Small wholesalers with a storage loft carry boxed goods up stairs by hand. They need a wall-mounted hydraulic cargo lift: a railed, gated platform on a mast, for goods only, worked by one person from either floor. It stands indoors in a dry, dusty store at 5 to 40 °C. The wall and concrete floor take M12 anchors; no pit may be dug. Power is a 230 V single-phase, 32 A socket.

The platform must stay still while its gate is open, come down by hand in a power cut, and not drop if a hose breaks.

The maker builds steel machinery: it cuts, forms, machines, welds and paints. Its suppliers offer castings, forgings, extrusions, heat treatment, plating, plastics, rubber, hydraulics, drives and electrics.

| Need | Target or limit |
|---|---|
| Rated load | 500 kg, centred within 150 mm of the deck's middle |
| Proof load, spread | 750 kg, no lasting set |
| Goods | half pallets, 800 × 600 mm |
| Upper floor | 2,700 mm above lower; deck stops within 20 mm |
| Deck height at lower floor | 80 mm at most |
| Space for mast and platform, gate shut | 1,150 mm wide, 1,150 mm from wall |
| Roof | 4,400 mm above lower floor |
| Lifting speed | 4 m/min or more |
| Duty | 20 round trips an hour |
| Sinking, rated load | 10 mm in 10 minutes at most |
| Any rope, chain or belt | breaks at 7 times working load or more |
| Guard | 700 mm high or more; takes a 500 N push |
| Gate | opens 180° or more |
| Rigid pieces as delivered | 2,200 mm and 150 kg at most |
| Volume | 300 a year |
| Works cost | €2,800 |

---

**What hangs on the mast**

The rated load weighs 4.9 kN. I estimate the platform at 107 kg, so 6.0 kN hangs in all. The deck stands out from the wall, so the load also tips the platform forward. Goods are pushed in over the sill, which must bear the full 4.9 kN for a moment.

**Lifting 2.7 m under a 4.4 m roof**

A single cylinder that lifts the platform directly needs a 2,700 mm stroke. Standing on the floor, it would reach over 5,400 mm extended. A scissor table would not fold under an 80 mm deck. A telescopic cylinder fits, but its extra tubes and seals work against the cost aim.

I use one cylinder of 1,400 mm stroke that pushes up a crosshead with two sheaves. A chain runs over each, from the mast to the platform, so the platform travels 2,800 mm. The mast is 3,900 mm high. The price is that the rod carries twice the hanging weight, about 12 kN with the crosshead.

**Bore, pressure and speed**

With a 63 mm bore, 12 kN needs about 39 bar. A 5 cm³ pump at 1,400 rpm gives 7 L/min; over 31.2 cm² and doubled by the chains, that is 4.5 m/min. An 80 mm bore would fall to 2.8 m/min. A 50 mm bore would be faster, but would sink 1.6 times as far for the same leak.

The relief valve is set to 52 bar, a thrust of 16.2 kN. The 35 mm rod, taken as pinned over the 1,670 mm from piston band to top pin at full stroke, buckles at about 55 kN. The piston's long neck is the top stop, and keeps band and rod bush 120 mm apart between centres. A stay ties the barrel to the mast.

**Chains and crosshead**

Leaf chain LL1044 breaks at 44 kN and carries 3.0 kN: 15 times. Its sheaves have an 80 mm tread, just over five pitches. Their axes point front to back, so both falls hang side by side in the mast's plane and take little depth.

The crosshead is an 80 × 60 × 4 tube. Each sheave pulls 6.0 kN at 191 mm from the middle, which bends it to about 50 MPa.

A slack chain could climb off its sheave, whose flanges stand 7 mm above the tread. A keeper plate, welded under the crosshead and cut to an arc over each sheave, lets the chain lift by only 3 mm.

**A mast that guides and comes apart**

Rolled forklift-mast sections would do, but stock 80 × 45 channel in S355 costs less and shields the tracks when the rails face each other. Rollers of 62 mm run in the 64 mm between the flanges, each bearing on one flange.

With the load 150 mm forward of the deck's middle, each platform roller takes (4,905 × 0.66 + 1,050 × 0.38) / 0.292 / 2 = 6.2 kN. The spread proof load gives 7.1 kN, within the roughly 7.8 kN static rating of a 6205 bearing. Goods resting on the middle of the sill give (4,905 × 0.91 + 1,050 × 0.38) / 0.292 / 2 = 8.3 kN, 7% over it, and that rating is the limit for bearings standing still. Sideways, a 150 mm offset puts 4,905 × 0.15 / 0.29 = 2.5 kN on a side roller. These are cam followers on the webs, shimmed to suit each mast as welded.

A one-piece mast breaks the delivery limit. Two sections of 1,935 and 1,965 mm meet at splice plates, with two M12 bolts and a reamed 10 mm dowel on each rail to keep the tracks flush.

**A low deck without a pit**

Two arms carry the deck. Set on edge, an 80 × 40 tube would be stiffer, but would put the deck at 88 mm even when seated. Laid flat, the arms lie within a 40 mm frame. Seated, the deck's top is 48 mm above the floor; at the lower switch it is 63 mm.

The arms are 80 × 40 × 6 in S355. With the load at the middle of the sill, 800 mm from the cheeks, they reach about 150 MPa with the platform's own weight. Four ribs at 190 mm pitch support the 3 mm plate.

The deck is 1,000 × 800 mm. Between posts, rails, gate and gate switch, 903 × 745 mm stays clear for a half pallet. The hinge pins stand in front of the gate, so it swings 209°.

The back rail alone would leave hands and goods free to reach the chains and the mast. A 1.5 mm sheet closes the back, from the deck to 12 mm below the rail. It is screwed to the uprights, as the platform's chain anchors are reached through its place, and leans on a tube welded behind the rear posts.

**Holding and lowering**

A spool valve that leaks 10 cm³ a minute would let the deck sink 64 mm in ten minutes. A check valve and a normally closed poppet valve hold the oil instead. DOWN opens the poppet and a throttle sets the speed; a knob under a locked cap opens it without power. A burst valve screwed into the cylinder's port closes at 25 L/min, when the deck would be falling at 16 m/min.

The motor runs on after UP is cut, and by itself would carry the empty deck about 60 mm higher than the laden one. So UP also holds a normally open solenoid valve shut, which otherwise lets the pump's oil back to the tank. It is bought to open within 0.1 s, in which the deck rises 75 mm/s × 0.1 s = 8 mm at most. It must pass 7 L/min at under 5 bar, as the empty deck keeps only about 8 bar in the cylinder.

The cartridges share one drilled aluminium block, which saves pipes and joints. The tank's gauge reads 35 to 54 L. Each descent turns 39 bar × 4.4 L = 17 kJ into heat; twenty an hour warm 40 L by about 5 K before cooling, and pump losses add to that.

Controls run at 24 V. The gate switch is in series with both directions, and the buttons must be held. Both limit switches sit on slotted brackets that move 50 mm either way.

**Making 300 a year**

No mould or die for metal pays at this number. Frames are sawn stock sections, MIG welded with laser-cut plates; this asks for plain cuts and few thicknesses. The tank's front and ends are one folded blank. Rollers, sheaves, piston and gland are turned, with related fits cut in one chucking. The barrel is honed tube, too long for the lathe, so a welded collar bears the gland's thread.

Motor, pump, cartridges, hose, chain, bearings, seals, switches, hinges and latch are bought.

**Putting it together**

Weldments are painted first, with tracks, seats and threads masked. On site:

1. The cylinder is bolted to its seat in the lower mast section, and the stay is screwed down with the barrel plumb.
2. Platform and crosshead slide into the open rails, and the rod is pinned.
3. The upper section is dowelled and bolted on, and the mast is anchored.
4. Chains are fitted and evened with their anchor nuts, and the sheet is screwed to the platform's back.
5. Switches, power unit, hose and cables follow, then filling, setting and load tests.

**Check against the brief**

- Rated load: met by the rollers within 150 mm of the deck's middle, but missed at the sill, where their bearings are overloaded. The arms' 150 MPa is well under the 355 MPa of S355, but their welds and the mast's flanges under the rollers have to be worked out. Proof load: to be tested, standing on the deck, as the relief valve won't let it lift 750 kg.
- Half pallet: met, 903 × 745 mm clear.
- Upper floor: met by estimate. The deck runs on by 8 mm at most, and stops 14 mm lower laden than empty. With the switch set for 12 mm high when empty, it stops between 16 mm high, empty, and 6 mm low, laden.
- Lower deck height: met, 63 mm.
- Space: met, 1,000 mm wide and 1,003 mm from the wall to the hinges. Roof: met, 3,900 mm.
- Speed: not shown. It is 4.5 m/min before pump leakage, and the limit takes 4.0 / 4.5 = 89% of that flow, which the pump's maker must confirm at 39 bar.
- Duty: open. The oil's final temperature in a 40 °C store and the motor's fitness for 20 starts an hour are to be worked out, then tested.
- Sinking: to be tested. Seal and valves alone hold the load; there is no brake.
- Chain: met, 15 times when evenly shared. With the load 150 mm aside, one chain carries at most 3.0 + 4.9 × 0.15 / 0.476 = 4.5 kN: over 9 times.
- Guard: met for height, 812 mm. A 500 N push at a post's top rail gives about 150 MPa; the gate's unlatched lower corner is to be tested. Missed by the back sheet: at its top edge, 198 mm above the tube, the push gives 500 × 198 / (920 × 1.5² / 6) = 287 MPa even if the whole width helps, and S235 yields at 235 MPa.
- Gate: met, 209°. Its lower edge is 10 mm above the deck, and the deck sinks as it is loaded, so at the upper floor it must stop slightly high. Gate interlock, hand lowering and hose break: provided, to be tested. The hand valve works even with the gate open, so a locked cap covers its knob; whoever keeps the key opens it only in a power cut and with this gate and both landing gates shut.
- Delivery: met, 1,965 mm; the heaviest piece is the dry power unit, about 115 kg by estimate.
- Supply: met when running, 3,000 W / 230 V = 13 A before losses, on a 32 A plug. The starting current is to be checked against the socket's breaker.
- Store: the rod has a wiper and the side rollers are sealed; dust seals for the other bearings and an oil for 5 to 40 °C must still be specified.
- Anchors: holes for twelve M12 in the wall and two in the floor; the pull on them must be calculated.
- Cost: not costed. Stock sections, one cylinder, the valve block and the absence of tooling serve it. The motor is far larger than the pump needs, and is the first place to save.

Weak spots remain. The deck plate may dent from about 2.4 kN on one small foot between ribs, so it needs closer ribs or a thicker plate. The deck sinks about 14 mm as it is loaded. Goods on the middle of the sill load the roller bearings about 7% past their static rating. Near a corner they load the arm and rollers on that side much more, up to about (4,905 × 0.91 + 1,050 × 0.38 / 2) / 0.292 = 16 kN on a roller. The rollers need bearings rated above that, such as cylindrical roller bearings NUP 205, which are the same size and also keep the rollers from sliding sideways. Even so, heavy goods must go in centrally, and the bearings are to be inspected after the load tests. There is no fall catch, slack-chain switch or safety edge. The platform needs a catch that grips the rails when a chain breaks or slackens, and each chain a slack-chain switch in series with the gate switch; the catch's pull on the mast has to be worked out. The back sheet needs a second tube behind its top edge, clear of the gate switch's cable, or a hard push bends it towards the chains. Screens must keep people from under the deck and from the 2.7 m drop, with a landing gate at each floor that is locked unless the deck is there and stops the lift while open. They must stand clear of the platform gate's swing, and the button stations must move from the mast to outside them.

The model that follows has none of these changes yet. All of them hold up its release, because people could be hurt.

design.py (build123d, millimetres) builds the pieces and their assembly, and ends with product, the parts list, where each made piece names the folder of its shop programs. Part 1 of 3:

FILE: design.py
"""Wall-mounted hydraulic cargo lift: 500 kg, 2.7 m between floors, one cylinder and two leaf chains at 2:1."""
from math import cos, radians, sin, tan

from build123d import *


STEEL, S355, C45 = "mild steel S235", "structural steel S355", "steel C45"
THIN, MEDIUM, PLATE, HEAVY = 3, 6, 10, 12  # plate thicknesses
CHAMFER, WELD_GAP, PRESS, SLIP = 1, 0.3, 0.02, 0.02
PITCH = {5: 0.8, 6: 1, 7: 1, 8: 1.25, 10: 1.5, 12: 1.75, 14: 1.5, 16: 2, 18: 1.5, 20: 2.5, 27: 2, 76: 2}  # ISO metric threads in use

# Mast: two mitred channel frames, welded on a gauge between their webs, then dowelled and bolted together at half height
MAST_W, MAST_H = 700, 3900
RAIL_D, RAIL_W, RAIL_T = 80, 45, 8
RAIL_X, BACK_Y, SPLICE_Z = MAST_W / 2, RAIL_D / 2, 1935
SPLICE_OUT, SPLICE_D, SPLICE_BOLT_X, SPLICE_BOLT_Y, SPLICE_HOLE, SPLICE_R = 38, 102, 20, 33, 13, 15
DOWEL = 10  # its holes are reamed with both tracks clamped flush
BAR_L, BAR_D = 650, 30  # the cables run past the ends of the bars
CROSSBAR, CROSSBAR_Z = ((70, BAR_D, 3), BAR_L), (1130, 2158, 3615)
ANCHOR_BAR, ANCHOR_BAR_Z = ((90, BAR_D, 4), BAR_L), 1638
TAB_W, TAB_L, TAB_X, TAB_PITCH, TAB_HOLE = 50, 195, 230, 150, 14  # holes for M12 wall anchors
FLOOR_HOLES = [(0, RAIL_X + s * TAB_X, TAB_HOLE) for s in (-1, 1)]  # M12 floor anchors take the lower rollers' thrust
SEAT_Z, SEAT_W, SEAT_D, SEAT_BOLT_X, SEAT_HOLE = 430, 150, 78, 55, 13.5
PEDESTAL = ((60, 40, 5), SEAT_Z - RAIL_T)
STAY_Z, STAY_W, STAY_SCREW_X = ANCHOR_BAR_Z + ANCHOR_BAR[0][0] / 2, 94, 30  # ties the barrel to the anchor bar
SETTING_HOLE = 8  # leaves an M6 screw room to set a piece sideways

# Platform
DECK_W, DECK_D, DECK_Z, DECK_BACK, BEAM = 1000, 800, 585, -110, 40
DECK_X, DECK_FRONT, FRAME_TOP = DECK_W / 2, DECK_BACK - DECK_D, DECK_Z + BEAM
DECK_INSET, RIBS = 5, 4
RIB_PITCH = (DECK_D - BEAM) / RIBS
UPRIGHT_W, UPRIGHT_TOP = 60, 985
UPRIGHT_X, CHEEK_X = RAIL_X - UPRIGHT_W / 2, RAIL_X - UPRIGHT_W
ARM_W = 80
DECK_TUBE = (BEAM, BEAM, 3)
FRONT_BEAM = (DECK_TUBE, DECK_W - BEAM, 45, -45)
SIDE_BEAM = (DECK_TUBE, DECK_D - BEAM, 45, -45)
REAR_BEAM = (DECK_TUBE, DECK_X - CHEEK_X - ARM_W - BEAM / 2, 45)
RIB = (DECK_TUBE, 2 * CHEEK_X)
ARM = ((ARM_W, BEAM, 6), DECK_D)
UPRIGHT = ((UPRIGHT_W, BEAM, 5), UPRIGHT_TOP - THIN - FRAME_TOP)
CHEEK_W, CHEEK_RELIEF, CHEEK_STEP_Y = 70, 45, -50  # the relief clears the mast's bottom member

# Guardrail and gate
POST, GUARD, GUARD_TOP, GUARD_Z = 35, 25, 1440, (890, 1190)
GUARD_TUBE, POST_X, TOP_RAIL_Z = (GUARD, GUARD, 2), DECK_X - POST / 2, GUARD_TOP - THIN - GUARD / 2
CORNER_POST = ((POST, POST, 2), GUARD_TOP - THIN - FRAME_TOP)
SIDE_RAIL, BACK_RAIL = (GUARD_TUBE, DECK_D - 2 * POST), (GUARD_TUBE, DECK_W - 2 * POST)
BACK_SHEET_W, BACK_SHEET_T, BACK_SHEET_Z, BACK_SCREW_Z = 920, 1.5, (630, 1400), (680, 950)  # passes under the back rail
BACK_STAY = (GUARD_TUBE, 950)  # ends short of the gate switch's cable
GATE_GAP, GATE_Z = 3, FRAME_TOP + 13
GATE_X, GATE_Y = DECK_X - POST - GATE_GAP, DECK_FRONT + GUARD / 2
STILE_X = GATE_X - GUARD / 2
GATE_STILE = (GUARD_TUBE, GUARD_TOP - GATE_Z - GUARD, 45, -45)
GATE_RAIL = (GUARD_TUBE, 2 * STILE_X, 45, -45)
GATE_BAR = (GUARD_TUBE, 2 * STILE_X - GUARD)
STOP_W, STOP_L, STOP_Z = 20, 60, 1300
HINGE_OFF, HINGE_L, HINGE_Z, GATE_SWING = 9, 50, (760, 1310), 209
HINGE_X, HINGE_Y = -GATE_X - GATE_GAP / 2, DECK_FRONT - HINGE_OFF
LATCH, LATCH_L, LATCH_Z = 15, 32, 1402
LATCH_THROW, LATCH_BEVEL = 12, 35  # the keeper pushes the bolt back as the gate shuts
LATCH_Y, KEEPER_X = DECK_FRONT - LATCH / 2, GATE_X + 6
LATCH_KEEPER = ((LATCH, LATCH, 2), 16)

# Guide rollers, on 6205 bearings; each runs on one flange
B6205, B6005 = (25, 52, 15), (25, 47, 12)  # bore, outside, width
ROLLER_D, ROLLER_W, ROLLER_LIP, ROLLER_LIP_D = 62, 24, 4, 46
SHEAVE_CLIP, ROLLER_CLIP = (49.5, 1.75, 1.85), (55, 2, 2.15)  # DIN 472 groove, ring thickness, groove width
ROLLER_BORE, SHEAVE_BORE = B6205[1] - PRESS, B6005[1] - PRESS  # N7 seats
ROLLER_Y = BACK_Y - RAIL_T - ROLLER_D / 2
AXLE_D, AXLE_COLLAR, AXLE_SPIGOT, AXLE_SEAT, AXLE_TAP = 32, 25, 18, 14.5, 15
AXLE_JOURNAL = B6205[0] - SLIP
PAD_L, PAD_FLOOR, PAD_HOLE, PAD_RECESS = 11, 3.5, 6.6, 11  # on the crosshead only, and faced to suit the mast
CARRIAGE_ROLLER_Z, HEAD_ROLLER_Z = (660, 952), (2542, 2690)

# Side rollers: cam followers KRV 32 that run on the rails' webs; shims of 1 to 6 set them to the mast as welded
SIDE_ROLLER_Z, SIDE_PLAY, EAR_TOP = (725, 1015), 0.5, 1045
FOLLOWER_D, FOLLOWER_W, FOLLOWER_STUD, FOLLOWER_L, FOLLOWER_THREAD, FOLLOWER_PITCH = 32, 14, 12, 25, 13, 1.5
HOLDER_L, HOLDER_H, HOLDER_T, HOLDER_BOLT_Z, HOLDER_TAP, HOLDER_HOLE = 45, 50, 16, 15, 18, 9
HOLDER_X = CHEEK_X + THIN
HOLDER_REACH = RAIL_X - RAIL_T - SIDE_PLAY - FOLLOWER_D / 2 - HOLDER_X

# Crosshead and chains
HEAD_Z, HEAD_H, HEAD_D = 2620, 80, 60
HEAD_BEAM, HEAD_UNDER = ((HEAD_H, HEAD_D, 4), 2 * (CHEEK_X - HEAVY)), HEAD_Z - HEAD_H / 2
END_PLATE_Z, DOUBLER_L = (2512, 2720), 200
LUG_W, LUG_DROP, LUG_GAP, LUG_HOLE = 60, 80, 40, 20.5
SHEAVE_Z, CLEVIS_Z = HEAD_UNDER - LUG_DROP, HEAD_UNDER - PLATE - LUG_DROP
SHEAVE_D, SHEAVE_W, TREAD_D, TREAD_W, TREAD_R, SHEAVE_LIP_D = 94, 37, 80, 20, 1, 41
SPACER_D, SPACER_BORE, SPACER_L = 30, 20.1, LUG_GAP / 2 - B6005[2] - WELD_GAP
SPACER_SEAT_D, SPACER_SEAT_L = B6005[0] + PRESS / 2, B6005[2] - 0.5  # the sleeve, a k5 seat for a 6005 bearing
SPACER_RELIEF_D, SPACER_RELIEF = 24.5, 1.5  # run-out for the grinding wheel
PIN_D, PIN_HEAD_D, PIN_HEAD, PIN_GRIP, PIN_TAIL = 20 - SLIP, 28, 6, LUG_GAP + 2 * PLATE + 0.5, 5
PIN_CLIP = (19, 1.2, 1.3)  # DIN 471 groove, ring thickness, groove width
CHAIN_H = 13.7  # leaf chain LL1044, 15.875 pitch, 44 kN, 156 pitches long; its links stand as one strand
CHAIN_R = (TREAD_D + CHAIN_H) / 2
CHAIN_KEEPER_W, CHAIN_KEEPER_R = 100, 57
BLOCK_L, BLOCK_W, BLOCK_H, BLOCK_HOLE, CARRIAGE_BLOCK_Z = 80, 30, 75, 17.5, 835
ANCHOR_STUD, ANCHOR_HEAD, ANCHOR_UP = 180, 35, 72
SHEAVE_X = CHEEK_X - HEAVY - BLOCK_L / 2 - CHAIN_R  # the outer fall hangs plumb over the carriage's anchor block

# Cylinder
BORE, BARREL_D, ROD_D, STROKE, ROD_OUT = 63, 73, 35, 1400, 290
BASE_Z, BASE_H, BASE_SPIGOT, PORT_Z, OILWAY, GALLERY = SEAT_Z + 2 * PLATE, 50, 10, 25, 8, 10
BASE_RECESS_D, BASE_RECESS = 40, 2  # lets oil under the seated piston
SPOT_D, SPOT_DEPTH, PORT_TURN = 26, 3, -66  # the port's spot face; it is turned aside, clear of wall and carriage
BARREL_Z, CYLINDER_TOP, VENT_Z = BASE_Z + BASE_H, 2092, 2020
COLLAR_D, COLLAR_H, COLLAR_LAP, GLAND_THREAD, RELIEF = 85, 38, 16, 76, 4
GLAND_H, COLLAR_RELIEF_D = COLLAR_H - COLLAR_LAP, GLAND_THREAD + 0.5
BARREL_L = CYLINDER_TOP - GLAND_H - BARREL_Z  # too long for the lathe, so a welded collar bears the thread
PISTON_D, PISTON_H, PISTON_Z = 62.4, 50, BARREL_Z + BASE_SPIGOT + ROD_OUT
NECK_D, NECK_L, SOCKET_D, SOCKET_L = 50, 80, ROD_D + 0.03, 45  # the neck centres the rod, and keeps band and bush 120 apart
ROD_PIN, ROD_PIN_Z, ROD_PIN_HOLE, ROD_LEAD = 10, 22, 10.5, (2, 0.5)  # cross pin; length and depth of the lead-ins
MOUTH_D, MOUTH_L, LEAD_IN = 65, 60, 4  # the seal passes the vent untouched, and enters the bore at 14 degrees
GLAND_D, GLAND_BORE, BUSH_D, BUSH_L = MOUTH_D - 0.2, ROD_D + 1, 39, 30  # ISO 3547 bush
GLAND_SPIGOT = BARREL_L - BASE_SPIGOT - PISTON_H - NECK_L - STROKE
SEAL_GROOVE, BAND_GROOVE = (53, 6, 14), (60, 20, 30)  # diameter, from, to
WIPER_D, WIPER_H, SPANNER_PCD, SPANNER_HOLE = 45, 7, 58, 6
STUD, STUD_L, STUD_RELIEF, ROD_TAP = 20, 25, 5, 30  # the eye's threaded end
EYE_D, EYE_DROP, EYE_UP = 39, 82, 24
ROD_Z = PISTON_Z + PISTON_H + NECK_L - SOCKET_L
ROD_L = CLEVIS_Z - EYE_DROP - ROD_Z
VENT_D, VENT_WALL, VENT_RUN, VENT_R, VENT_BEND, VENT_TAIL, VENT_HOLE = 10, 2, 13, 15, 80, 48, 3
VENT_THREAD, VENT_TAP = 7, 10  # for the air filter

# Controls: at 24 V, the gate switch, both latching stop buttons and the overload relay lie in series. Behind them, either UP button closes
# the contactor and the unloading valve through the upper limit switch; either DOWN button feeds the lowering valve's coil through the lower one and a break contact
STATION_Z, STATION_L, STATION_W, STATION_BASE, STATION_H = (1315, 3802), 160, 62, 20, 48
STATION_SCREWS, BUTTON_PITCH, BUTTON_TRAVEL = 130, 38, 3
SWITCH_Z, SWITCH_T, SWITCH_SCREW_Y, SWITCH_SCREWS = (382, 2835), 16, -15, 25
BRACKET_W, BRACKET_FOOT, BRACKET_SCREW_Z, SWITCH_SET = 30, 22, (85, 115), 50  # a slot sets each stop 50 up or down
OVERTRAVEL = (15, 150)  # from each switch to the end of the stroke; going up, the deck runs on for 8 at most
CAM_W, CAM_MITRE, CAM_Y, CAM_FOOT = 40, 60, DECK_BACK + BEAM + HEAVY, 600
CAM_RAMP = round(HEAVY / 2 * tan(radians(CAM_MITRE)))
CAM_L = UPRIGHT_TOP - (SWITCH_Z[0] + 2 * ROD_OUT - OVERTRAVEL[0]) + CAM_RAMP
LONG_CAM_L = SWITCH_Z[1] - 2 * (STROKE - ROD_OUT) + OVERTRAVEL[1] - CAM_FOOT + CAM_RAMP
PLUNGER_PRESS, PLUNGER_TRAVEL = 3, 5
PLUNGER_Y = CAM_Y - PLUNGER_PRESS
GATE_SWITCH_Y, GATE_SWITCH_Z = DECK_FRONT + GUARD - CAM_Y, 1385  # the shut gate presses it
GATE_PLATE_L, GATE_PLATE_W, GATE_PLATE_SCREW = 54, 44, 15

# Power unit, in its own frame, from the tank's near bottom corner. It stands free: here past the wall's end, or in front of the wall,
# which hose and cables reach as well; they leave the mast between the right rail and the wall
UNIT = Location((635, 370, 0), (0, 0, 48))
TANK_L, TANK_W, TANK_H, TANK_R = 490, 320, 437, 3
RIM_W, GASKET_T, GASKET_GAP, GASKET_HOLE = 28, 3, 2, 13  # closed-cell NBR sponge, squeezed down to spacers round the screws
LID_OVER, LID_R, LID_SCREW_OUT, LID_SCREW_IN, LID_HOLE = 35, 8, 15, 55, 6.6
LID_Z = TANK_H + MEDIUM + GASKET_GAP
LID_TOP = LID_Z + HEAVY
LID_SCREWS = [(x, y) for x in (LID_SCREW_IN, TANK_L - LID_SCREW_IN) for y in (-LID_SCREW_OUT, TANK_W + LID_SCREW_OUT)]
LID_SCREWS += [(x, y) for y in (LID_SCREW_IN, TANK_W - LID_SCREW_IN) for x in (-LID_SCREW_OUT, TANK_L + LID_SCREW_OUT)]
DRAIN_Y, DRAIN_Z, DRAIN_HOLE, BOSS_L = 175, 28, 15, 14
MOTOR_AT, BREATHER_AT, BREATHER_THREAD = (368, 145), (195, 280), 27
LEVEL_X, LEVEL_Z, LEVEL_PITCH, LEVEL_HOLE = 100, 295, 127, 10.5  # the sight gauge reads 35 to 54 L
FLANGE_D, FLANGE_T, FLANGE_PCD, FLANGE_SPIGOT = 250, 12, 215, 180  # IEC B5 flange FF215, with a 28 shaft
MOTOR_D, MOTOR_H, COWL_H, MOTOR_NECK, FINS, MOTOR_SHAFT = 285, 500, 150, 68, 36, 28
BELL_D, BELL_H, BELL_HOLE, PUMP_H, PUMP_W = 165, 130, 168, 90, 84
PUMP_PILOT, PUMP_BOLTS = 36.5, (71.5, 96)  # European group 2 pump flange
MOTOR_Z = LID_TOP + FLANGE_T
PUMP_Z = MOTOR_Z - BELL_H
MOTOR_BOLTS = [(MOTOR_AT[0] + FLANGE_PCD / 2 * cos(radians(a)), MOTOR_AT[1] + FLANGE_PCD / 2 * sin(radians(a))) for a in range(45, 360, 90)]
STARTER_X, STARTER_Z, STARTER_STUDS, STUD_FOOT = 330, 260, (150, 250), 3
TANK_EARTH, MAST_EARTH_Z, TERMINAL_L = (460, 130), 390, 24  # earth studs, left bare of paint
PIPE_D, PIPE_WALL, PIPE_R, RETURN_L, UNION_L, UNION_SOCKET, UNION_HOLE = 12, 1.5, 36, 340, 32, 12, 30

# Valve block: pump -> check valve -> cylinder; cylinder -> lowering valve -> throttle -> tank; pump -> relief valve or unloading valve -> tank
VB_AT, VB_L, VB_W, VB_H = (32, 100), 125, 140, 80
LOW, HIGH = 30, 60  # the two levels of the drillings
ROW_A, ROW_T, ROW_P, LINE_T, LINE_P, LINE_B, LINE_OUT = 25, 70, 105, 20, 45, 90, 115
VB_SCREWS, VB_SCREW_HOLE = [(45, 14), (100, 120)], 9
PORT_STUD, PORT_TAP, PORT_DRILL = 12, 14, 16.5  # ISO 9974 ports, M14 x 1.5 and M18 x 1.5
CAVITY, CAVITY_PITCH, CAVITY_STEP, NOSE_D, NOSE_DEPTH = 20, 1.5, 26, 14, 37  # two-way cartridge cavity M20 x 1.5
NOSE_LEAD, NOSE_LEAD_ANGLE = 0.9, 30  # the cone that leads the nose's O-ring in
NOSE_SEAL, NOSE_GROOVE, NOSE_SEAL_Z = (11.5, 1.5), (11.6, 2.1), -32  # O-ring's bore and cord; groove's diameter and width
POPPET_LIFT, COCK_L, GAUGE_OUT, GAUGE_Z, GAUGE_R = 8, 105, 45, 165, 55
STEM_TOP = GAUGE_Z - GAUGE_R - 16 - LOW
X, Y, Z = Vector(1, 0, 0), Vector(0, 1, 0), Vector(0, 0, 1)
PORTS = {  # mouth, outward direction, thread, and the diameter and depth of the drilling behind it
    "check": ((ROW_A, LINE_P, VB_H), Z, CAVITY, OILWAY, VB_H - LOW),
    "lowering": ((ROW_A, LINE_B, VB_H), Z, CAVITY, OILWAY, VB_H - LOW),
    "throttle": ((ROW_T, LINE_B, VB_H), Z, CAVITY, OILWAY, VB_H - LOW),
    "unloading": ((ROW_T, LINE_P, VB_H), Z, CAVITY, OILWAY, VB_H - LOW),
    "relief": ((ROW_T, 0, LOW), -Y, CAVITY, OILWAY, LINE_P),
    "pump": ((ROW_P, LINE_P, 0), -Z, 18, OILWAY, LOW),
    "tank": ((ROW_T, LINE_T, 0), -Z, 18, OILWAY, HIGH),
    "cylinder": ((0, LINE_OUT, HIGH), -X, 18, OILWAY, ROW_A),
    "gauge": ((ROW_P, 0, LOW), -Y, 14, OILWAY, LINE_P),
    "plug P": ((0, LINE_P, LOW), -X, 14, GALLERY, ROW_P + GALLERY / 2),
    "plug B": ((0, LINE_B, LOW), -X, 14, GALLERY, ROW_T + GALLERY / 2),
    "plug T": ((ROW_T, 0, HIGH), -Y, 14, GALLERY, LINE_B),
    "plug A": ((ROW_A, VB_W, HIGH), Y, 14, GALLERY, VB_W - LINE_P),
}
PUMP_PORT, TANK_PORT = [(VB_AT[0] + PORTS[k][0][0], VB_AT[1] + PORTS[k][0][1]) for k in ("pump", "tank")]
VB_TAPS = [(VB_AT[0] + x, VB_AT[1] + y) for x, y in VB_SCREWS]
LID_TAPS = {12: MOTOR_BOLTS, 8: VB_TAPS, BREATHER_THREAD: [BREATHER_AT]}
PIPE_TOP, OUTLET_Z = LID_TOP - UNION_L + UNION_SOCKET, PUMP_Z - PUMP_H / 2
PIPE_DOWN = PIPE_TOP - OUTLET_Z - PIPE_R
PIPE_ACROSS = MOTOR_AT[0] - PUMP_W / 2 - UNION_L + UNION_SOCKET - PUMP_PORT[0] - PIPE_R

CUT = Mode.SUBTRACT
ON_FLOOR = (Align.CENTER, Align.CENTER, Align.MIN)
FROM_EDGE = (Align.CENTER, Align.MIN)


# ---------------------------------------------------------------- features that many pieces share

def at(origin, z_dir=Z, x_dir=None):
    """A place whose own z points along z_dir."""
    return Plane(origin, x_dir=x_dir or (Y if abs(Vector(z_dir).X) > 0.9 else X), z_dir=z_dir).location


COCK_STEM, LEVER = at((0, 0, 55), -X), Location((-28, 0, 55), (-115, 0, 0))
VENT_END = Pos(VENT_RUN, 0, -VENT_R) * Rot(0, VENT_BEND, 0) * at((VENT_TAIL, 0, VENT_R), X)
GAUGE_FACE = at((-30, 0, GAUGE_R + 16), -X, -Y)
STARTER_GLANDS = [at((0, -110, 50), -Y) * place for place in GridLocations(27, 36, 5, 2)] + [at((0, 110, 50), Y)]  # the last is on top


def disc(d, z0, z1, mode=Mode.ADD):
    with Locations((0, 0, z0)):
        Cylinder(d / 2, z1 - z0, align=ON_FLOOR, mode=mode)


def slab(w, d, z0, z1, x=0, y=0, mode=Mode.ADD):
    with Locations((x, y, z0)):
        Box(w, d, z1 - z0, align=ON_FLOOR, mode=mode)


def hexagon(af, z0, z1, mode=Mode.ADD):
    with BuildSketch(Plane.XY.offset(z0), mode=Mode.PRIVATE) as s:
        RegularPolygon(af / 2, 6, major_radius=False)
    add(extrude(s.sketch, amount=z1 - z0, mode=Mode.PRIVATE), mode=mode)


def tapped(d, depth):
    """A blind thread that runs down from z = 0, drilled three pitches deeper."""
    disc(d, -depth, 0, CUT)
    disc(d - PITCH[d], -depth - 3 * PITCH[d], 0, CUT)

def port_hole(d, drilling, depth):
    """An oil port that runs down from z = 0, and the drilling behind it."""
    disc(d, -PORT_TAP, 0, CUT)
    if d == CAVITY:
        disc(d - CAVITY_PITCH, -CAVITY_STEP, 0, CUT)
        disc(NOSE_D, -NOSE_DEPTH, 0, CUT)
        with Locations(at((0, 0, -CAVITY_STEP), -Z)):
            Cone(NOSE_D / 2 + NOSE_LEAD, NOSE_D / 2, NOSE_LEAD / tan(radians(NOSE_LEAD_ANGLE)), align=ON_FLOOR, mode=CUT)
    else:
        disc(d - PITCH[d], -PORT_DRILL, 0, CUT)
    disc(drilling, -depth, 0, CUT)


def rims(p, *circles):
    """The round edges at each (diameter, z)."""
    return [e for e in p.edges().filter_by(GeomType.CIRCLE) for d, z in circles if abs(2 * e.radius - d) < 0.01 and abs(e.arc_center.Z - z) < 0.01]


def relief_d(thread):
    return round(thread - 1.5 * PITCH[thread])


def ring(bore, outside, height):
    with BuildPart() as p:
        disc(outside, 0, height)
        Hole(bore / 2)
    return p.part


def tube(section, length, start=0, end=0):
    """Hollow section along z. Mitres pass through the axis, and shorten the +x side."""
    w, h, wall = section
    with BuildPart() as p:
        with BuildSketch(Plane.XY.offset(-w)):
            RectangleRounded(w, h, 1.5 * wall)
            RectangleRounded(w - 2 * wall, h - 2 * wall, 0.5 * wall, mode=CUT)
        extrude(amount=length + 2 * w)
        split(bisect_by=Plane((0, 0, 0), z_dir=Z.rotate(Axis.Y, -start)))
        split(bisect_by=Plane((0, 0, length), z_dir=-Z.rotate(Axis.Y, -end)))
    return p.part


def channel(length, holes=(), both_ends=False):
    """Mast channel along z, web on y = 0, mitred at z = 0; holes in the web at (x, z, diameter)."""
    with BuildPart() as p:
        with BuildSketch():
            Rectangle(RAIL_D, RAIL_W, align=FROM_EDGE)
            with Locations((0, RAIL_T)):
                Rectangle(RAIL_D - 2 * RAIL_T, RAIL_W, align=FROM_EDGE, mode=CUT)
        extrude(amount=length)
        split(bisect_by=Plane((0, 0, 0), z_dir=Z - Y))
        if both_ends:
            split(bisect_by=Plane((0, 0, length), z_dir=-Z - Y))
        for x, z, d in holes:
            with Locations(at((x, 0, z), Y)):
                disc(d, 0, RAIL_T, CUT)
    return p.part

def flat(w, h, thickness, holes=(), hole_d=0, corner=2):
    with BuildPart() as p:
        with BuildSketch():
            RectangleRounded(w, h, corner)
            for hole in holes:
                with Locations(hole):
                    Circle(hole_d / 2, mode=CUT)
        extrude(amount=thickness)
    return p.part


def bent_pipe(d, wall, first, radius, angle, last):
    """Runs along +x from the origin, then bends toward -z."""
    with BuildPart() as p:
        with BuildLine(Plane.XZ) as path:
            Line((0, 0), (first, 0))
            CenterArc((first, -radius), radius, 90, -angle)
            PolarLine((first + radius * sin(radians(angle)), radius * (cos(radians(angle)) - 1)), last, -angle)
        with BuildSketch(Plane.YZ):
            Circle(d / 2)
            Circle(d / 2 - wall, mode=CUT)
        sweep(path=path.wire())
    return p.part


# ---------------------------------------------------------------- mast

def station_holes(z):
    return [(0, z + s * STATION_SCREWS / 2, 5) for s in (-1, 1)]


LOWER_LEFT_HOLES = [(-SWITCH_SCREW_Y, SWITCH_Z[0] + z, 6) for z in BRACKET_SCREW_Z]
LOWER_RIGHT_HOLES = station_holes(STATION_Z[0])
UPPER_RIGHT_HOLES = [(-SWITCH_SCREW_Y, MAST_H - SWITCH_Z[1] - z, 6) for z in BRACKET_SCREW_Z] + station_holes(MAST_H - STATION_Z[1])
STAY_TAPS = [(ANCHOR_BAR[0][0] / 2, 0, BAR_L / 2 + s * STAY_SCREW_X) for s in (-1, 1)]


def make_lower_left_rail():
    return channel(SPLICE_Z, LOWER_LEFT_HOLES)


def make_lower_right_rail():
    return channel(SPLICE_Z, LOWER_RIGHT_HOLES)


def make_upper_left_rail():
    return channel(MAST_H - SPLICE_Z)


def make_upper_right_rail():
    return channel(MAST_H - SPLICE_Z, UPPER_RIGHT_HOLES)


def make_top_member():
    return channel(MAST_W, both_ends=True)


def make_bottom_member():
    return channel(MAST_W, FLOOR_HOLES, both_ends=True)


def make_splice_plate():
    """Wraps the outside of a rail's end, and leaves the track free; it is welded on the face away from the joint."""
    with BuildPart() as p:
        with BuildSketch() as s:
            with Locations(((SPLICE_OUT - RAIL_W) / 2, 0)):
                Rectangle(SPLICE_OUT + RAIL_W, SPLICE_D)
            fillet(s.vertices().group_by(Axis.X)[-1], SPLICE_R)
            with Locations((-RAIL_W, 0)):
                Rectangle(2 * RAIL_W, RAIL_D + 2 * WELD_GAP, mode=CUT)
            with Locations((SPLICE_BOLT_X, SPLICE_BOLT_Y), (SPLICE_BOLT_X, -SPLICE_BOLT_Y)):
                Circle(SPLICE_HOLE / 2, mode=CUT)
            with Locations((SPLICE_BOLT_X, 0)):
                Circle(DOWEL / 2, mode=CUT)
        extrude(amount=HEAVY)
    return p.part


def make_crossbar():
    return tube(*CROSSBAR)


def make_anchor_bar():
    with BuildPart() as p:
        add(tube(*ANCHOR_BAR))
        with Locations([at(place, X) for place in STAY_TAPS]):
            disc(6, -BAR_D, 0, CUT)
    return p.part


def make_barrel_stay():
    """Goes onto the barrel before the collar, and is screwed down once the cylinder stands plumb."""
    with BuildPart() as p:
        with BuildSketch() as s:
            Circle(STAY_W / 2)
            Rectangle(STAY_W, BACK_Y + BAR_D, align=FROM_EDGE)
            fillet(s.vertices().group_by(Axis.Y)[-1], 5)
            Circle((BARREL_D + 2 * WELD_GAP) / 2, mode=CUT)
            with Locations((0, BACK_Y + BAR_D / 2)), GridLocations(2 * STAY_SCREW_X, 0, 2, 1):
                Circle(SETTING_HOLE / 2, mode=CUT)
        extrude(amount=MEDIUM)
    return p.part


def make_wall_tab():
    return flat(TAB_W, TAB_L, MEDIUM, [(0, TAB_PITCH / 2), (0, -TAB_PITCH / 2)], TAB_HOLE)


def make_pedestal():
    return tube(*PEDESTAL)


def make_seat_plate():
    return flat(SEAT_W, SEAT_D, PLATE, [(SEAT_BOLT_X, 0), (-SEAT_BOLT_X, 0)], SEAT_HOLE, 5)


def make_anchor_block():
    with BuildPart() as p:
        Box(BLOCK_L, BLOCK_W, BLOCK_H)
        Hole(BLOCK_HOLE / 2)
    return p.part


# ---------------------------------------------------------------- platform and gate

def make_front_beam():
    return tube(*FRONT_BEAM)


def make_side_beam():
    return tube(*SIDE_BEAM)


def make_rear_beam():
    return tube(*REAR_BEAM)


def make_deck_rib():
    return tube(*RIB)


def make_deck_arm():
    return tube(*ARM)


def make_upright():
    with BuildPart() as p:
        add(tube(*UPRIGHT))
        with Locations([at((0, -BEAM / 2, z - FRAME_TOP), -Y) for z in BACK_SCREW_Z]):
            disc(6, -BEAM / 2, 0, CUT)
    return p.part


def make_upright_cap():
    return flat(UPRIGHT_W - 2, BEAM - 2, THIN, corner=6.5)


def make_deck_plate():
    with BuildPart() as p:
        with BuildSketch():
            Rectangle(DECK_W - 2 * DECK_INSET, DECK_D - 2 * DECK_INSET)
            with GridLocations(DECK_W, DECK_D, 2, 2):
                Rectangle(2 * (POST + DECK_INSET), 2 * (POST + DECK_INSET), mode=CUT)
        extrude(amount=THIN)
    return p.part


def axle_holes(heights):
    """The lower roller runs on the back flange, the upper one on the front flange."""
    with Locations((ROLLER_Y, heights[0]), (-ROLLER_Y, heights[1])):
        Circle((B6205[0] + WELD_GAP) / 2, mode=CUT)


def make_carriage_cheek():
    with BuildPart() as p:
        with BuildSketch():
            back, step = CHEEK_W / 2, CHEEK_STEP_Y
            Polygon((DECK_BACK, DECK_Z), (step, DECK_Z), (step, DECK_Z + CHEEK_RELIEF), (back, DECK_Z + CHEEK_RELIEF),
                    (back, EAR_TOP), (-back, EAR_TOP), (-back, UPRIGHT_TOP), (DECK_BACK, UPRIGHT_TOP), align=None)
            axle_holes(CARRIAGE_ROLLER_Z)
            with Locations([(-HOLDER_T / 2, z) for z in SIDE_ROLLER_Z]), GridLocations(0, 2 * HOLDER_BOLT_Z, 1, 2):
                Circle(HOLDER_HOLE / 2, mode=CUT)
        extrude(amount=HEAVY)
    return p.part


def cam(length):
    """Flat bar; a plunger runs up either mitred end onto its +x face."""
    with BuildPart() as p:
        slab(HEAVY, CAM_W, -HEAVY, length + HEAVY)
        split(bisect_by=Plane((0, 0, 0), z_dir=Z.rotate(Axis.Y, -CAM_MITRE)))
        split(bisect_by=Plane((0, 0, length), z_dir=-Z.rotate(Axis.Y, CAM_MITRE)))
    return p.part


def make_switch_cam():
    return cam(CAM_L)


def make_long_cam():
    """Keeps the upper switch pressed up to the end of the stroke."""
    return cam(LONG_CAM_L)


def make_corner_post():
    return tube(*CORNER_POST)


def make_post_cap():
    return flat(POST - 1, POST - 1, THIN, corner=2.5)


def make_side_rail():
    return tube(*SIDE_RAIL)


def make_back_rail():
    return tube(*BACK_RAIL)


def make_back_stay():
    return tube(*BACK_STAY)


def make_back_sheet():
    """Screwed on once the chains are fitted, whose anchors lie behind it."""
    z0, z1 = BACK_SHEET_Z
    return flat(BACK_SHEET_W, z1 - z0, BACK_SHEET_T, [(s * UPRIGHT_X, z - (z0 + z1) / 2) for s in (-1, 1) for z in BACK_SCREW_Z], 6.6)


def make_gate_stile():
    return tube(*GATE_STILE)


def make_gate_rail():
    return tube(*GATE_RAIL)


def make_gate_bar():
    return tube(*GATE_BAR)


def make_gate_stop():
    with BuildPart() as p:
        Box(STOP_W, STOP_L, MEDIUM, align=ON_FLOOR)
    return p.part


def make_latch_keeper():
    return tube(*LATCH_KEEPER)


def make_hinge_pin_half():
    """Its pin is riveted over, so that the gate can't be lifted off."""
    with BuildPart() as p:
        disc(16, -HINGE_L, 0)
        disc(9.9, 0, HINGE_L + 1)
        disc(14, HINGE_L + 0.3, HINGE_L + 3)
        slab(20, 4, -HINGE_L, 0, -10, HINGE_OFF - 2)
    return p.part


def make_hinge_socket_half():
    with BuildPart() as p:
        disc(16, 0, HINGE_L)
        slab(20, 4, 0, HINGE_L, 10, HINGE_OFF - 2)
        Hole(10 / 2)
    return p.part


def make_latch_body():
    with BuildPart() as p:
        slab(LATCH, LATCH, -LATCH_L, 0)
        Hole(10.1 / 2)
        slab(4.2, LATCH, -7 - LATCH_THROW, -3, 0, LATCH / 2, CUT)
    return p.part


def make_latch_bolt():
    """The spring that shoots it lies inside the bought unit."""
    with BuildPart() as p:
        disc(10, 2 - LATCH_L, LATCH_THROW)
        split(bisect_by=Plane((-4.5, 0, LATCH_THROW), z_dir=-Z.rotate(Axis.Y, LATCH_BEVEL)))
        with Locations(at((0, 0, -5), Y)):
            disc(4, 0, 12)
            disc(10, 12, 18)
    return p.part


# ---------------------------------------------------------------- rollers and crosshead

def make_axle():
    """Welded into its cheek at z = 0."""
    with BuildPart() as p:
        end = AXLE_COLLAR + AXLE_SEAT
        disc(AXLE_JOURNAL, -AXLE_SPIGOT, end)
        disc(AXLE_D, 0, AXLE_COLLAR)
        chamfer(rims(p, (AXLE_JOURNAL, -AXLE_SPIGOT), (AXLE_JOURNAL, end)), CHAMFER)
        with Locations((0, 0, end)):
            tapped(6, AXLE_TAP)
    return p.part


def make_roller():
    """The bearing goes in from the top, down to the lip."""
    with BuildPart() as p:
        top = ROLLER_W - ROLLER_LIP
        disc(ROLLER_D, -ROLLER_LIP, top)
        Hole(ROLLER_LIP_D / 2)
        disc(ROLLER_BORE, 0, top, CUT)
        disc(ROLLER_CLIP[0], B6205[2], B6205[2] + ROLLER_CLIP[2], CUT)
        chamfer(rims(p, (ROLLER_D, -ROLLER_LIP), (ROLLER_D, top), (ROLLER_BORE, top)), CHAMFER)
    return p.part


def make_thrust_pad():
    """Clamps the bearing, and keeps the crosshead between the rails' webs."""
    with BuildPart() as p:
        disc(AXLE_D, 0, PAD_L)
        chamfer(rims(p, (AXLE_D, PAD_L)), 2 * CHAMFER)
        with Locations((0, 0, PAD_L)):
            CounterBoreHole(PAD_HOLE / 2, PAD_RECESS / 2, PAD_L - PAD_FLOOR)
    return p.part


def make_side_holder():
    """Bolted to the carriage's cheek by its end at z = 0."""
    with BuildPart() as p:
        slab(HOLDER_H, HOLDER_T, 0, HOLDER_L)
        with Locations(at((0, 0, HOLDER_REACH), Y)):
            Hole(FOLLOWER_STUD / 2)
        with Locations([at((s * HOLDER_BOLT_Z, 0, 0), -Z) for s in (-1, 1)]):
            tapped(8, HOLDER_TAP)
    return p.part


def make_side_shim():
    """Its open slots let it be changed with the bolts slackened."""
    with BuildPart() as p:
        with BuildSketch():
            RectangleRounded(HOLDER_H, HOLDER_T + 2 * THIN, 1)
            with Locations((0, HOLDER_T / 2)), GridLocations(2 * HOLDER_BOLT_Z, 0, 2, 1):
                SlotCenterToCenter(HOLDER_T, HOLDER_HOLE, 90, mode=CUT)
        extrude(amount=THIN)
    return p.part


def make_side_roller_stud():
    with BuildPart() as p:
        disc(FOLLOWER_STUD, -FOLLOWER_L, 0)
        disc(25, 0, FOLLOWER_W + 1.2)
        disc(25, 2, FOLLOWER_W - 0.8, CUT)
        disc(18, 0, FOLLOWER_W)
        hexagon(6, FOLLOWER_W - 4, FOLLOWER_W + 1.2, CUT)
    return p.part


def make_side_roller():
    """Its needles are left out."""
    with BuildPart() as p:
        disc(FOLLOWER_D, 0.6, FOLLOWER_W + 0.6)
        disc(25.2, 0, FOLLOWER_W + 0.6, CUT)
        disc(FOLLOWER_D, 2.05, FOLLOWER_W - 0.85)
        Hole(18.05 / 2)
    return p.part


def make_head_beam():
    return tube(*HEAD_BEAM)


def make_head_cheek():
    with BuildPart() as p:
        with BuildSketch():
            with Locations((0, END_PLATE_Z[0])):
                RectangleRounded(CHEEK_W, END_PLATE_Z[1] - END_PLATE_Z[0], 5, align=FROM_EDGE)
            axle_holes(HEAD_ROLLER_Z)
        extrude(amount=HEAVY)
    return p.part


def make_doubler():
    return flat(DOUBLER_L, HEAD_D, PLATE)


def make_lug():
    with BuildPart() as p:
        with BuildSketch():
            Circle(LUG_W / 2)
            Rectangle(LUG_W, LUG_DROP, align=FROM_EDGE)
            Circle(LUG_HOLE / 2, mode=CUT)
        extrude(amount=PLATE)
    return p.part


def make_chain_keeper():
    """Leaves a slack chain 3 to lift; the sheave's flanges stand 7 above the tread."""
    with BuildPart() as p:
        with BuildSketch():
            Rectangle(CHAIN_KEEPER_W, LUG_DROP, align=FROM_EDGE)
            Circle(CHAIN_KEEPER_R, mode=CUT)
        extrude(amount=PLATE)
    return p.part


def make_sheave():
    """Toothless and flanged, for leaf chain; two 6005 bearings lie between its lip and a circlip."""
    with BuildPart() as p:
        half, seat = SHEAVE_W / 2, B6005[2]
        disc(SHEAVE_D, -half, half)
        disc(SHEAVE_D, -TREAD_W / 2, TREAD_W / 2, CUT)
        disc(TREAD_D, -half, half)
        fillet(rims(p, (TREAD_D, -TREAD_W / 2), (TREAD_D, TREAD_W / 2)), TREAD_R)
        Hole(SHEAVE_LIP_D / 2)
        disc(SHEAVE_BORE, -seat, half, CUT)
        disc(SHEAVE_CLIP[0], seat, seat + SHEAVE_CLIP[2], CUT)
        chamfer(rims(p, (SHEAVE_D, -half), (SHEAVE_D, half), (SHEAVE_BORE, half)), CHAMFER)
    return p.part


def make_spacer():
    """Its sleeve is pressed into a bearing, so that it stays with the sheave until the pin goes through."""
    with BuildPart() as p:
        disc(SPACER_D, -SPACER_L, 0)
        disc(SPACER_RELIEF_D, 0, SPACER_RELIEF)
        disc(SPACER_SEAT_D, SPACER_RELIEF, SPACER_SEAT_L)
        Hole(SPACER_BORE / 2)
        chamfer(rims(p, (SPACER_SEAT_D, SPACER_SEAT_L)), CHAMFER)
    return p.part


def make_pin():
    """The sheaves' pins draw out to the front, away from the wall."""
    with BuildPart() as p:
        end = PIN_GRIP + PIN_TAIL
        disc(PIN_HEAD_D, -PIN_HEAD, 0)
        disc(PIN_D, 0, PIN_GRIP)
        disc(PIN_CLIP[0], PIN_GRIP, end)
        disc(PIN_D, PIN_GRIP + PIN_CLIP[2], end)
        chamfer(rims(p, (PIN_HEAD_D, -PIN_HEAD), (PIN_D, end)), CHAMFER)
    return p.part


def make_chain_anchor():
    with BuildPart() as p:
        disc(16, -ANCHOR_STUD, 0)
        slab(18, 28, 0, ANCHOR_HEAD)
        slab(18, 17, 12, ANCHOR_HEAD, mode=CUT)
        with Locations(at((0, 0, ANCHOR_HEAD - 9), Y)):
            disc(5, -15, 15)
    return p.part


# ---------------------------------------------------------------- cylinder

def make_barrel():
    """Honed tube, 63 H8; collar and vent are welded on over its wider mouth, above the piston's run."""
    with BuildPart() as p:
        mouth = BARREL_L - MOUTH_L
        with BuildSketch(Plane.XZ):
            Polygon((BORE / 2, 0), (BARREL_D / 2, 0), (BARREL_D / 2, BARREL_L), (MOUTH_D / 2, BARREL_L),
                    (MOUTH_D / 2, mouth), (BORE / 2, mouth - LEAD_IN), align=None)
        revolve(axis=Axis.Z)
        with Locations(at((0, 0, VENT_Z - BARREL_Z), X)):
            disc(VENT_HOLE, 0, BARREL_D, CUT)
    return p.part

def make_cylinder_base():
    with BuildPart() as p:
        top = BASE_H + BASE_SPIGOT
        disc(BARREL_D, 0, BASE_H)
        disc(BORE - WELD_GAP, BASE_H, top)
        chamfer(rims(p, (BARREL_D, BASE_H), (BARREL_D, 0)), 3 * CHAMFER)  # weld grooves
        disc(BASE_RECESS_D, top - BASE_RECESS, top, CUT)
        disc(GALLERY, PORT_Z - GALLERY / 2, top, CUT)
        with Locations(at((0, BARREL_D / 2, PORT_Z), Y)):
            disc(SPOT_D, -SPOT_DEPTH, 0, CUT)
            with Locations((0, 0, -SPOT_DEPTH)):
                port_hole(18, OILWAY, BARREL_D / 2 - SPOT_DEPTH)
    return p.part


def make_collar():
    """Welded over the barrel's end; threaded M76 x 2 for the gland."""
    with BuildPart() as p:
        disc(COLLAR_D, 0, COLLAR_H)
        Hole((BARREL_D + WELD_GAP) / 2)
        disc(GLAND_THREAD, COLLAR_LAP, COLLAR_H, CUT)
        disc(COLLAR_RELIEF_D, COLLAR_LAP, COLLAR_LAP + RELIEF, CUT)
        chamfer(rims(p, (COLLAR_D, 0), (COLLAR_D, COLLAR_H)), CHAMFER)
    return p.part


def make_gland():
    """Seats on the barrel's end, holds the rod's bush and stops the piston."""
    with BuildPart() as p:
        disc(GLAND_D, -GLAND_SPIGOT, 0)
        disc(GLAND_THREAD, 0, GLAND_H)
        chamfer(rims(p, (GLAND_D, -GLAND_SPIGOT), (GLAND_THREAD, 0), (GLAND_THREAD, GLAND_H)), 1.5 * CHAMFER)
        with Locations((0, 0, GLAND_H)):
            CounterBoreHole(GLAND_BORE / 2, WIPER_D / 2, WIPER_H)
            with PolarLocations(SPANNER_PCD / 2, 2, 90):
                Hole(SPANNER_HOLE / 2, SPANNER_HOLE)
        disc(BUSH_D, -GLAND_SPIGOT, BUSH_L - GLAND_SPIGOT, CUT)
    return p.part


def make_piston():
    """The rod stands on the floor of its socket; the cross pin only keeps it in."""
    with BuildPart() as p:
        floor = NECK_L - SOCKET_L
        disc(PISTON_D, -PISTON_H, 0)
        disc(NECK_D, 0, NECK_L)
        disc(SOCKET_D, floor, NECK_L, CUT)
        chamfer(rims(p, (PISTON_D, -PISTON_H), (PISTON_D, 0), (NECK_D, NECK_L), (SOCKET_D, NECK_L)), CHAMFER)
        for d, z0, z1 in (SEAL_GROOVE, BAND_GROOVE):
            disc(BORE, z0 - PISTON_H, z1 - PISTON_H, CUT)
            disc(d, z0 - PISTON_H, z1 - PISTON_H)
        with Locations(at((0, 0, floor + ROD_PIN_Z), Y)):
            Hole(ROD_PIN / 2)
    return p.part

def make_rod():
    with BuildPart() as p:
        r, (lead, depth) = ROD_D / 2, ROD_LEAD
        with BuildSketch(Plane.XZ):
            Polygon((0, 0), (r - depth, 0), (r, lead), (r, ROD_L - lead), (r - depth, ROD_L), (0, ROD_L), align=None)
        revolve(axis=Axis.Z)
        with Locations((0, 0, ROD_L)):
            tapped(STUD, ROD_TAP)
        with Locations(at((0, 0, ROD_PIN_Z), Y)):
            Hole(ROD_PIN_HOLE / 2)
    return p.part


def make_rod_eye():
    """Tightened against a bar through the piston's hollow pin."""
    with BuildPart() as p:
        disc(EYE_D, -EYE_DROP - EYE_UP, 0)
        chamfer(rims(p, (EYE_D, -EYE_DROP - EYE_UP)), 3 * CHAMFER)
        disc(relief_d(STUD), 0, STUD_RELIEF)
        disc(STUD, STUD_RELIEF, STUD_L)
        chamfer(rims(p, (STUD, STUD_L)), 2 * CHAMFER)
        with Locations(at((0, 0, -EYE_DROP), Y)):
            Hole(LUG_HOLE / 2)
    return p.part


def make_vent_pipe():
    with BuildPart() as p:
        add(bent_pipe(VENT_D, VENT_WALL, VENT_RUN, VENT_R, VENT_BEND, VENT_TAIL))
        with Locations(VENT_END):
            disc(VENT_THREAD, -VENT_TAP, 0, CUT)
    return p.part


def make_vent_filter():
    with BuildPart() as p:
        disc(VENT_THREAD, -6, 0)
        hexagon(9, 0, 4)
        Hole(VENT_HOLE / 2)
    return p.part


def make_wear_band():
    with BuildPart() as p:
        disc(BORE - 0.1, 0, 9.7)
        Hole(BAND_GROOVE[0] / 2)
        slab(BORE, 3, 0, 9.7, -BORE / 2, mode=CUT)
    return p.part


def make_piston_seal():
    """U-cup with its lips toward the oil, drawn free."""
    with BuildPart() as p:
        r0, r1 = SEAL_GROOVE[0] / 2, BORE / 2
        with BuildSketch(Plane.XZ):
            Polygon((r0, 0), (r0 + 1.5, 0), (r0 + 2.5, 3), (r1 - 0.8, 0), (r1 + 0.7, 0), (r1 + 0.7, 2), (r1 - 0.2, 7), (r0, 7), align=None)
        revolve(axis=Axis.Z)
    return p.part


# ---------------------------------------------------------------- power unit

def make_tank_wall():
    """The front and both ends, folded from one blank."""
    with BuildPart() as p:
        with BuildSketch(Plane.XY.offset(THIN)) as s:
            Rectangle(TANK_L, TANK_W, align=Align.MIN)
            fillet(s.vertices().group_by(Axis.Y)[0], TANK_R + THIN)
            with Locations((THIN, THIN)):
                RectangleRounded(TANK_L - 2 * THIN, 2 * TANK_W, TANK_R, align=Align.MIN, mode=CUT)
        extrude(amount=TANK_H - THIN)
        with Locations(at((0, DRAIN_Y, DRAIN_Z), X)):
            disc(DRAIN_HOLE, 0, THIN, CUT)
    return p.part


def make_tank_back():
    with BuildPart() as p:
        Box(TANK_L - 2 * THIN, TANK_H - THIN, THIN, align=Align.MIN)
        with Locations((LEVEL_X - THIN, LEVEL_Z - THIN)), GridLocations(0, LEVEL_PITCH, 1, 2):
            Hole(LEVEL_HOLE / 2)
    return p.part


def make_level_gauge():
    """Its two hollow bolts seal on the tank's wall."""
    with BuildPart() as p:
        with BuildSketch():
            RectangleRounded(40, LEVEL_PITCH + 34, 10)
        extrude(amount=18)
        slab(16, LEVEL_PITCH - 34, 16, 18, mode=CUT)  # window
        with GridLocations(0, LEVEL_PITCH, 1, 2):
            hexagon(17, 18, 24)
            disc(10, -15, 0)
            disc(4, -15, 10, CUT)
        slab(8, LEVEL_PITCH, 5, 13, mode=CUT)
    return p.part


def make_tank_floor():
    return flat(TANK_L + 2 * THIN, TANK_W + 2 * THIN, THIN, corner=TANK_R + THIN)


def tank_frame(thickness, hole_d):
    with BuildPart() as p:
        with BuildSketch():
            with Locations((TANK_L / 2, TANK_W / 2)):
                RectangleRounded(TANK_L + 2 * RIM_W, TANK_W + 2 * RIM_W, LID_R)
                RectangleRounded(TANK_L - 2 * THIN, TANK_W - 2 * THIN, TANK_R, mode=CUT)
            with Locations(LID_SCREWS):
                Circle(hole_d / 2, mode=CUT)
        extrude(amount=thickness)
    return p.part


def make_tank_rim():
    return tank_frame(MEDIUM, 6)


def make_gasket():
    return tank_frame(GASKET_T, GASKET_HOLE)


def make_lid():
    with BuildPart() as p:
        with BuildSketch():
            with Locations((TANK_L / 2, TANK_W / 2)):
                RectangleRounded(TANK_L + 2 * LID_OVER, TANK_W + 2 * LID_OVER, LID_R)
            for d, places in {BELL_HOLE: [MOTOR_AT], UNION_HOLE: [PUMP_PORT, TANK_PORT], LID_HOLE: LID_SCREWS, **LID_TAPS}.items():
                with Locations(places):
                    Circle(d / 2, mode=CUT)
        extrude(amount=HEAVY)
    return p.part


def make_valve_block():
    with BuildPart() as p:
        Box(VB_L, VB_W, VB_H, align=Align.MIN)
        for mouth, out, *sizes in PORTS.values():
            with Locations(at(mouth, out)):
                port_hole(*sizes)
        with Locations(VB_SCREWS):
            Hole(VB_SCREW_HOLE / 2)
    return p.part


def make_pressure_pipe():
    return bent_pipe(PIPE_D, PIPE_WALL, PIPE_DOWN, PIPE_R, 90, PIPE_ACROSS)


def make_return_pipe():
    return ring(PIPE_D - 2 * PIPE_WALL, PIPE_D, RETURN_L)


def flange():
    disc(FLANGE_D, 0, FLANGE_T)
    with PolarLocations(FLANGE_PCD / 2, 4, 45):
        Hole(14.5 / 2)


def make_motor():
    with BuildPart() as p:
        cowl = MOTOR_H - COWL_H
        flange()
        disc(FLANGE_SPIGOT, -4, 0)
        disc(FLANGE_SPIGOT, FLANGE_T, MOTOR_NECK)
        disc(MOTOR_D - 50, MOTOR_NECK, cowl)
        with PolarLocations(MOTOR_D / 2 - 18, FINS):
            slab(26, 6, MOTOR_NECK, cowl)
        with PolarLocations(MOTOR_D / 2 - 6, 4, 45):
            disc(28, MOTOR_NECK, MOTOR_NECK + 20)  # ears and bolts of the end shield
            hexagon(16, MOTOR_NECK + 20, MOTOR_NECK + 28)
        disc(MOTOR_D, cowl, MOTOR_H)
        fillet(rims(p, (MOTOR_D, MOTOR_H)), 40)
        with PolarLocations(MOTOR_D / 2, 4, 60), Locations(at((0, 0, cowl + 10), X)):
            disc(12, -2, 4)  # cowl screws
        with Locations((0, 0, MOTOR_H)), PolarLocations(70, 20):
            slab(64, 8, -4, 0, mode=CUT)  # fan grille
        with Locations(Rot(0, 0, -45)):
            slab(40, 110, 115, 330, MOTOR_D / 2, mode=CUT)
            slab(20, 110, 115, 330, MOTOR_D / 2 - 25)  # pad of the capacitor box
        disc(MOTOR_SHAFT + 0.1, -4, 60, CUT)
    return p.part


def make_capacitor_box():
    with BuildPart() as p:
        slab(92, 120, 0, 205, 52)
        fillet(p.edges().filter_by(Axis.Z), 28)
        slab(8, 60, 10, 195, 4)
        with BuildSketch(Plane.YZ.offset(92)):
            with Locations((0, 105)):
                RectangleRounded(110, 222, 20)
        extrude(amount=16)  # cover
        with Locations(at((52, 60, 30), Y)):
            disc(22, 0, 18)  # cable gland
    return p.part


def make_motor_shaft():
    with BuildPart() as p:
        disc(MOTOR_SHAFT, -60, 60)
        slab(6, 8, -58, -20, MOTOR_SHAFT / 2)  # DIN 6885 key
    return p.part


def make_bell_housing():
    with BuildPart() as p:
        floor = FLANGE_T - BELL_H
        flange()
        disc(BELL_D, floor, 0)
        disc(BELL_D - 16, floor + 15, FLANGE_T, CUT)
        disc(FLANGE_SPIGOT, FLANGE_T - 5, FLANGE_T, CUT)
        Hole(PUMP_PILOT / 2)
        with GridLocations(*PUMP_BOLTS, 2, 2):
            Hole(8 / 2)
    return p.part


def make_coupling():
    with BuildPart() as p:
        disc(56, 20, 112)
        disc(MOTOR_SHAFT, BELL_H - 60, 112, CUT)
        slab(6.6, 8, BELL_H - 60, 112, MOTOR_SHAFT / 2, mode=CUT)
        disc(15, 20, 45, CUT)
        slab(3.4, 4, 20, 45, 7.5, mode=CUT)
    return p.part


def make_pump():
    """Its gears are left out."""
    with BuildPart() as p:
        slab(90, 115, -15, 0)
        with GridLocations(*PUMP_BOLTS, 2, 2):
            Hole(9 / 2)
        with BuildSketch(Plane.XY.offset(-PUMP_H)):
            RectangleRounded(PUMP_W, 84, 20)
        extrude(amount=PUMP_H - 15)
        disc(PUMP_PILOT, 0, 5)
        disc(15.1, -25, 5, CUT)
        with Locations(at((-PUMP_W / 2, 0, -PUMP_H / 2), -X)):
            port_hole(18, OILWAY, PUMP_W / 2)
        with Locations(at((0, 0, -PUMP_H), -Z)):
            port_hole(18, 12, PUMP_H / 2 + 6)
    return p.part


def make_pump_shaft():
    with BuildPart() as p:
        disc(15, -25, 45)
        slab(3, 4, 22, 43, 7.5)  # DIN 6885 key
    return p.part


def fitting(thread, af, height):
    """A stud end that goes into a port, and the hexagon above it, which is sold with its seal let in."""
    disc(thread, -PORT_STUD, 0)
    hexagon(af, 0, height)


def make_strainer():
    with BuildPart() as p:
        fitting(18, 24, 12)
        disc(20, 12, 90)
        disc(64, 90, 190)
        disc(12, -PORT_TAP, 95, CUT)
        disc(58, 93, 187, CUT)
        with PolarLocations(30, 12):
            slab(10, 6, 100, 180, mode=CUT)
    return p.part


def make_pipe_union():
    with BuildPart() as p:
        fitting(18, 24, 10)
        disc(18, 10, 16)
        hexagon(22, 16, UNION_L)
        Hole(9 / 2)
        disc(PIPE_D, UNION_L - UNION_SOCKET, UNION_L, CUT)
    return p.part


def make_plug():
    with BuildPart() as p:
        fitting(14, 19, 8)
    return p.part


def make_breather():
    with BuildPart() as p:
        fitting(BREATHER_THREAD, 32, 10)
        disc(50, 10, 36)
        disc(18, -PORT_TAP, 24, CUT)
        with Locations(at((0, 0, 20), X)):
            Hole(3)
    return p.part


def cartridge(height, through=True):
    """A screw-in valve: nose port, side ports, thread and hexagon."""
    fitting(CAVITY, 24, 12)
    groove = (NOSE_SEAL_Z - NOSE_GROOVE[1] / 2, NOSE_SEAL_Z + NOSE_GROOVE[1] / 2)
    disc(NOSE_D - 0.05, 2 - NOSE_DEPTH, 0)
    disc(NOSE_D, *groove, CUT)
    disc(NOSE_GROOVE[0], *groove)
    disc(18, 12, height)
    disc(9, -NOSE_DEPTH, -15 if through else -28, CUT)
    with Locations(at((0, 0, HIGH - VB_H), Y)):
        Hole(OILWAY / 2)


def make_check_valve():
    """Passes oil from its nose to its side only; its ball is left out."""
    with BuildPart() as p:
        cartridge(58)
        fillet(rims(p, (18, 58)), 5)
    return p.part

def make_relief_valve():
    with BuildPart() as p:
        cartridge(36, through=False)
        hexagon(17, 36, 44)
        disc(10, 44, 62)
    return p.part
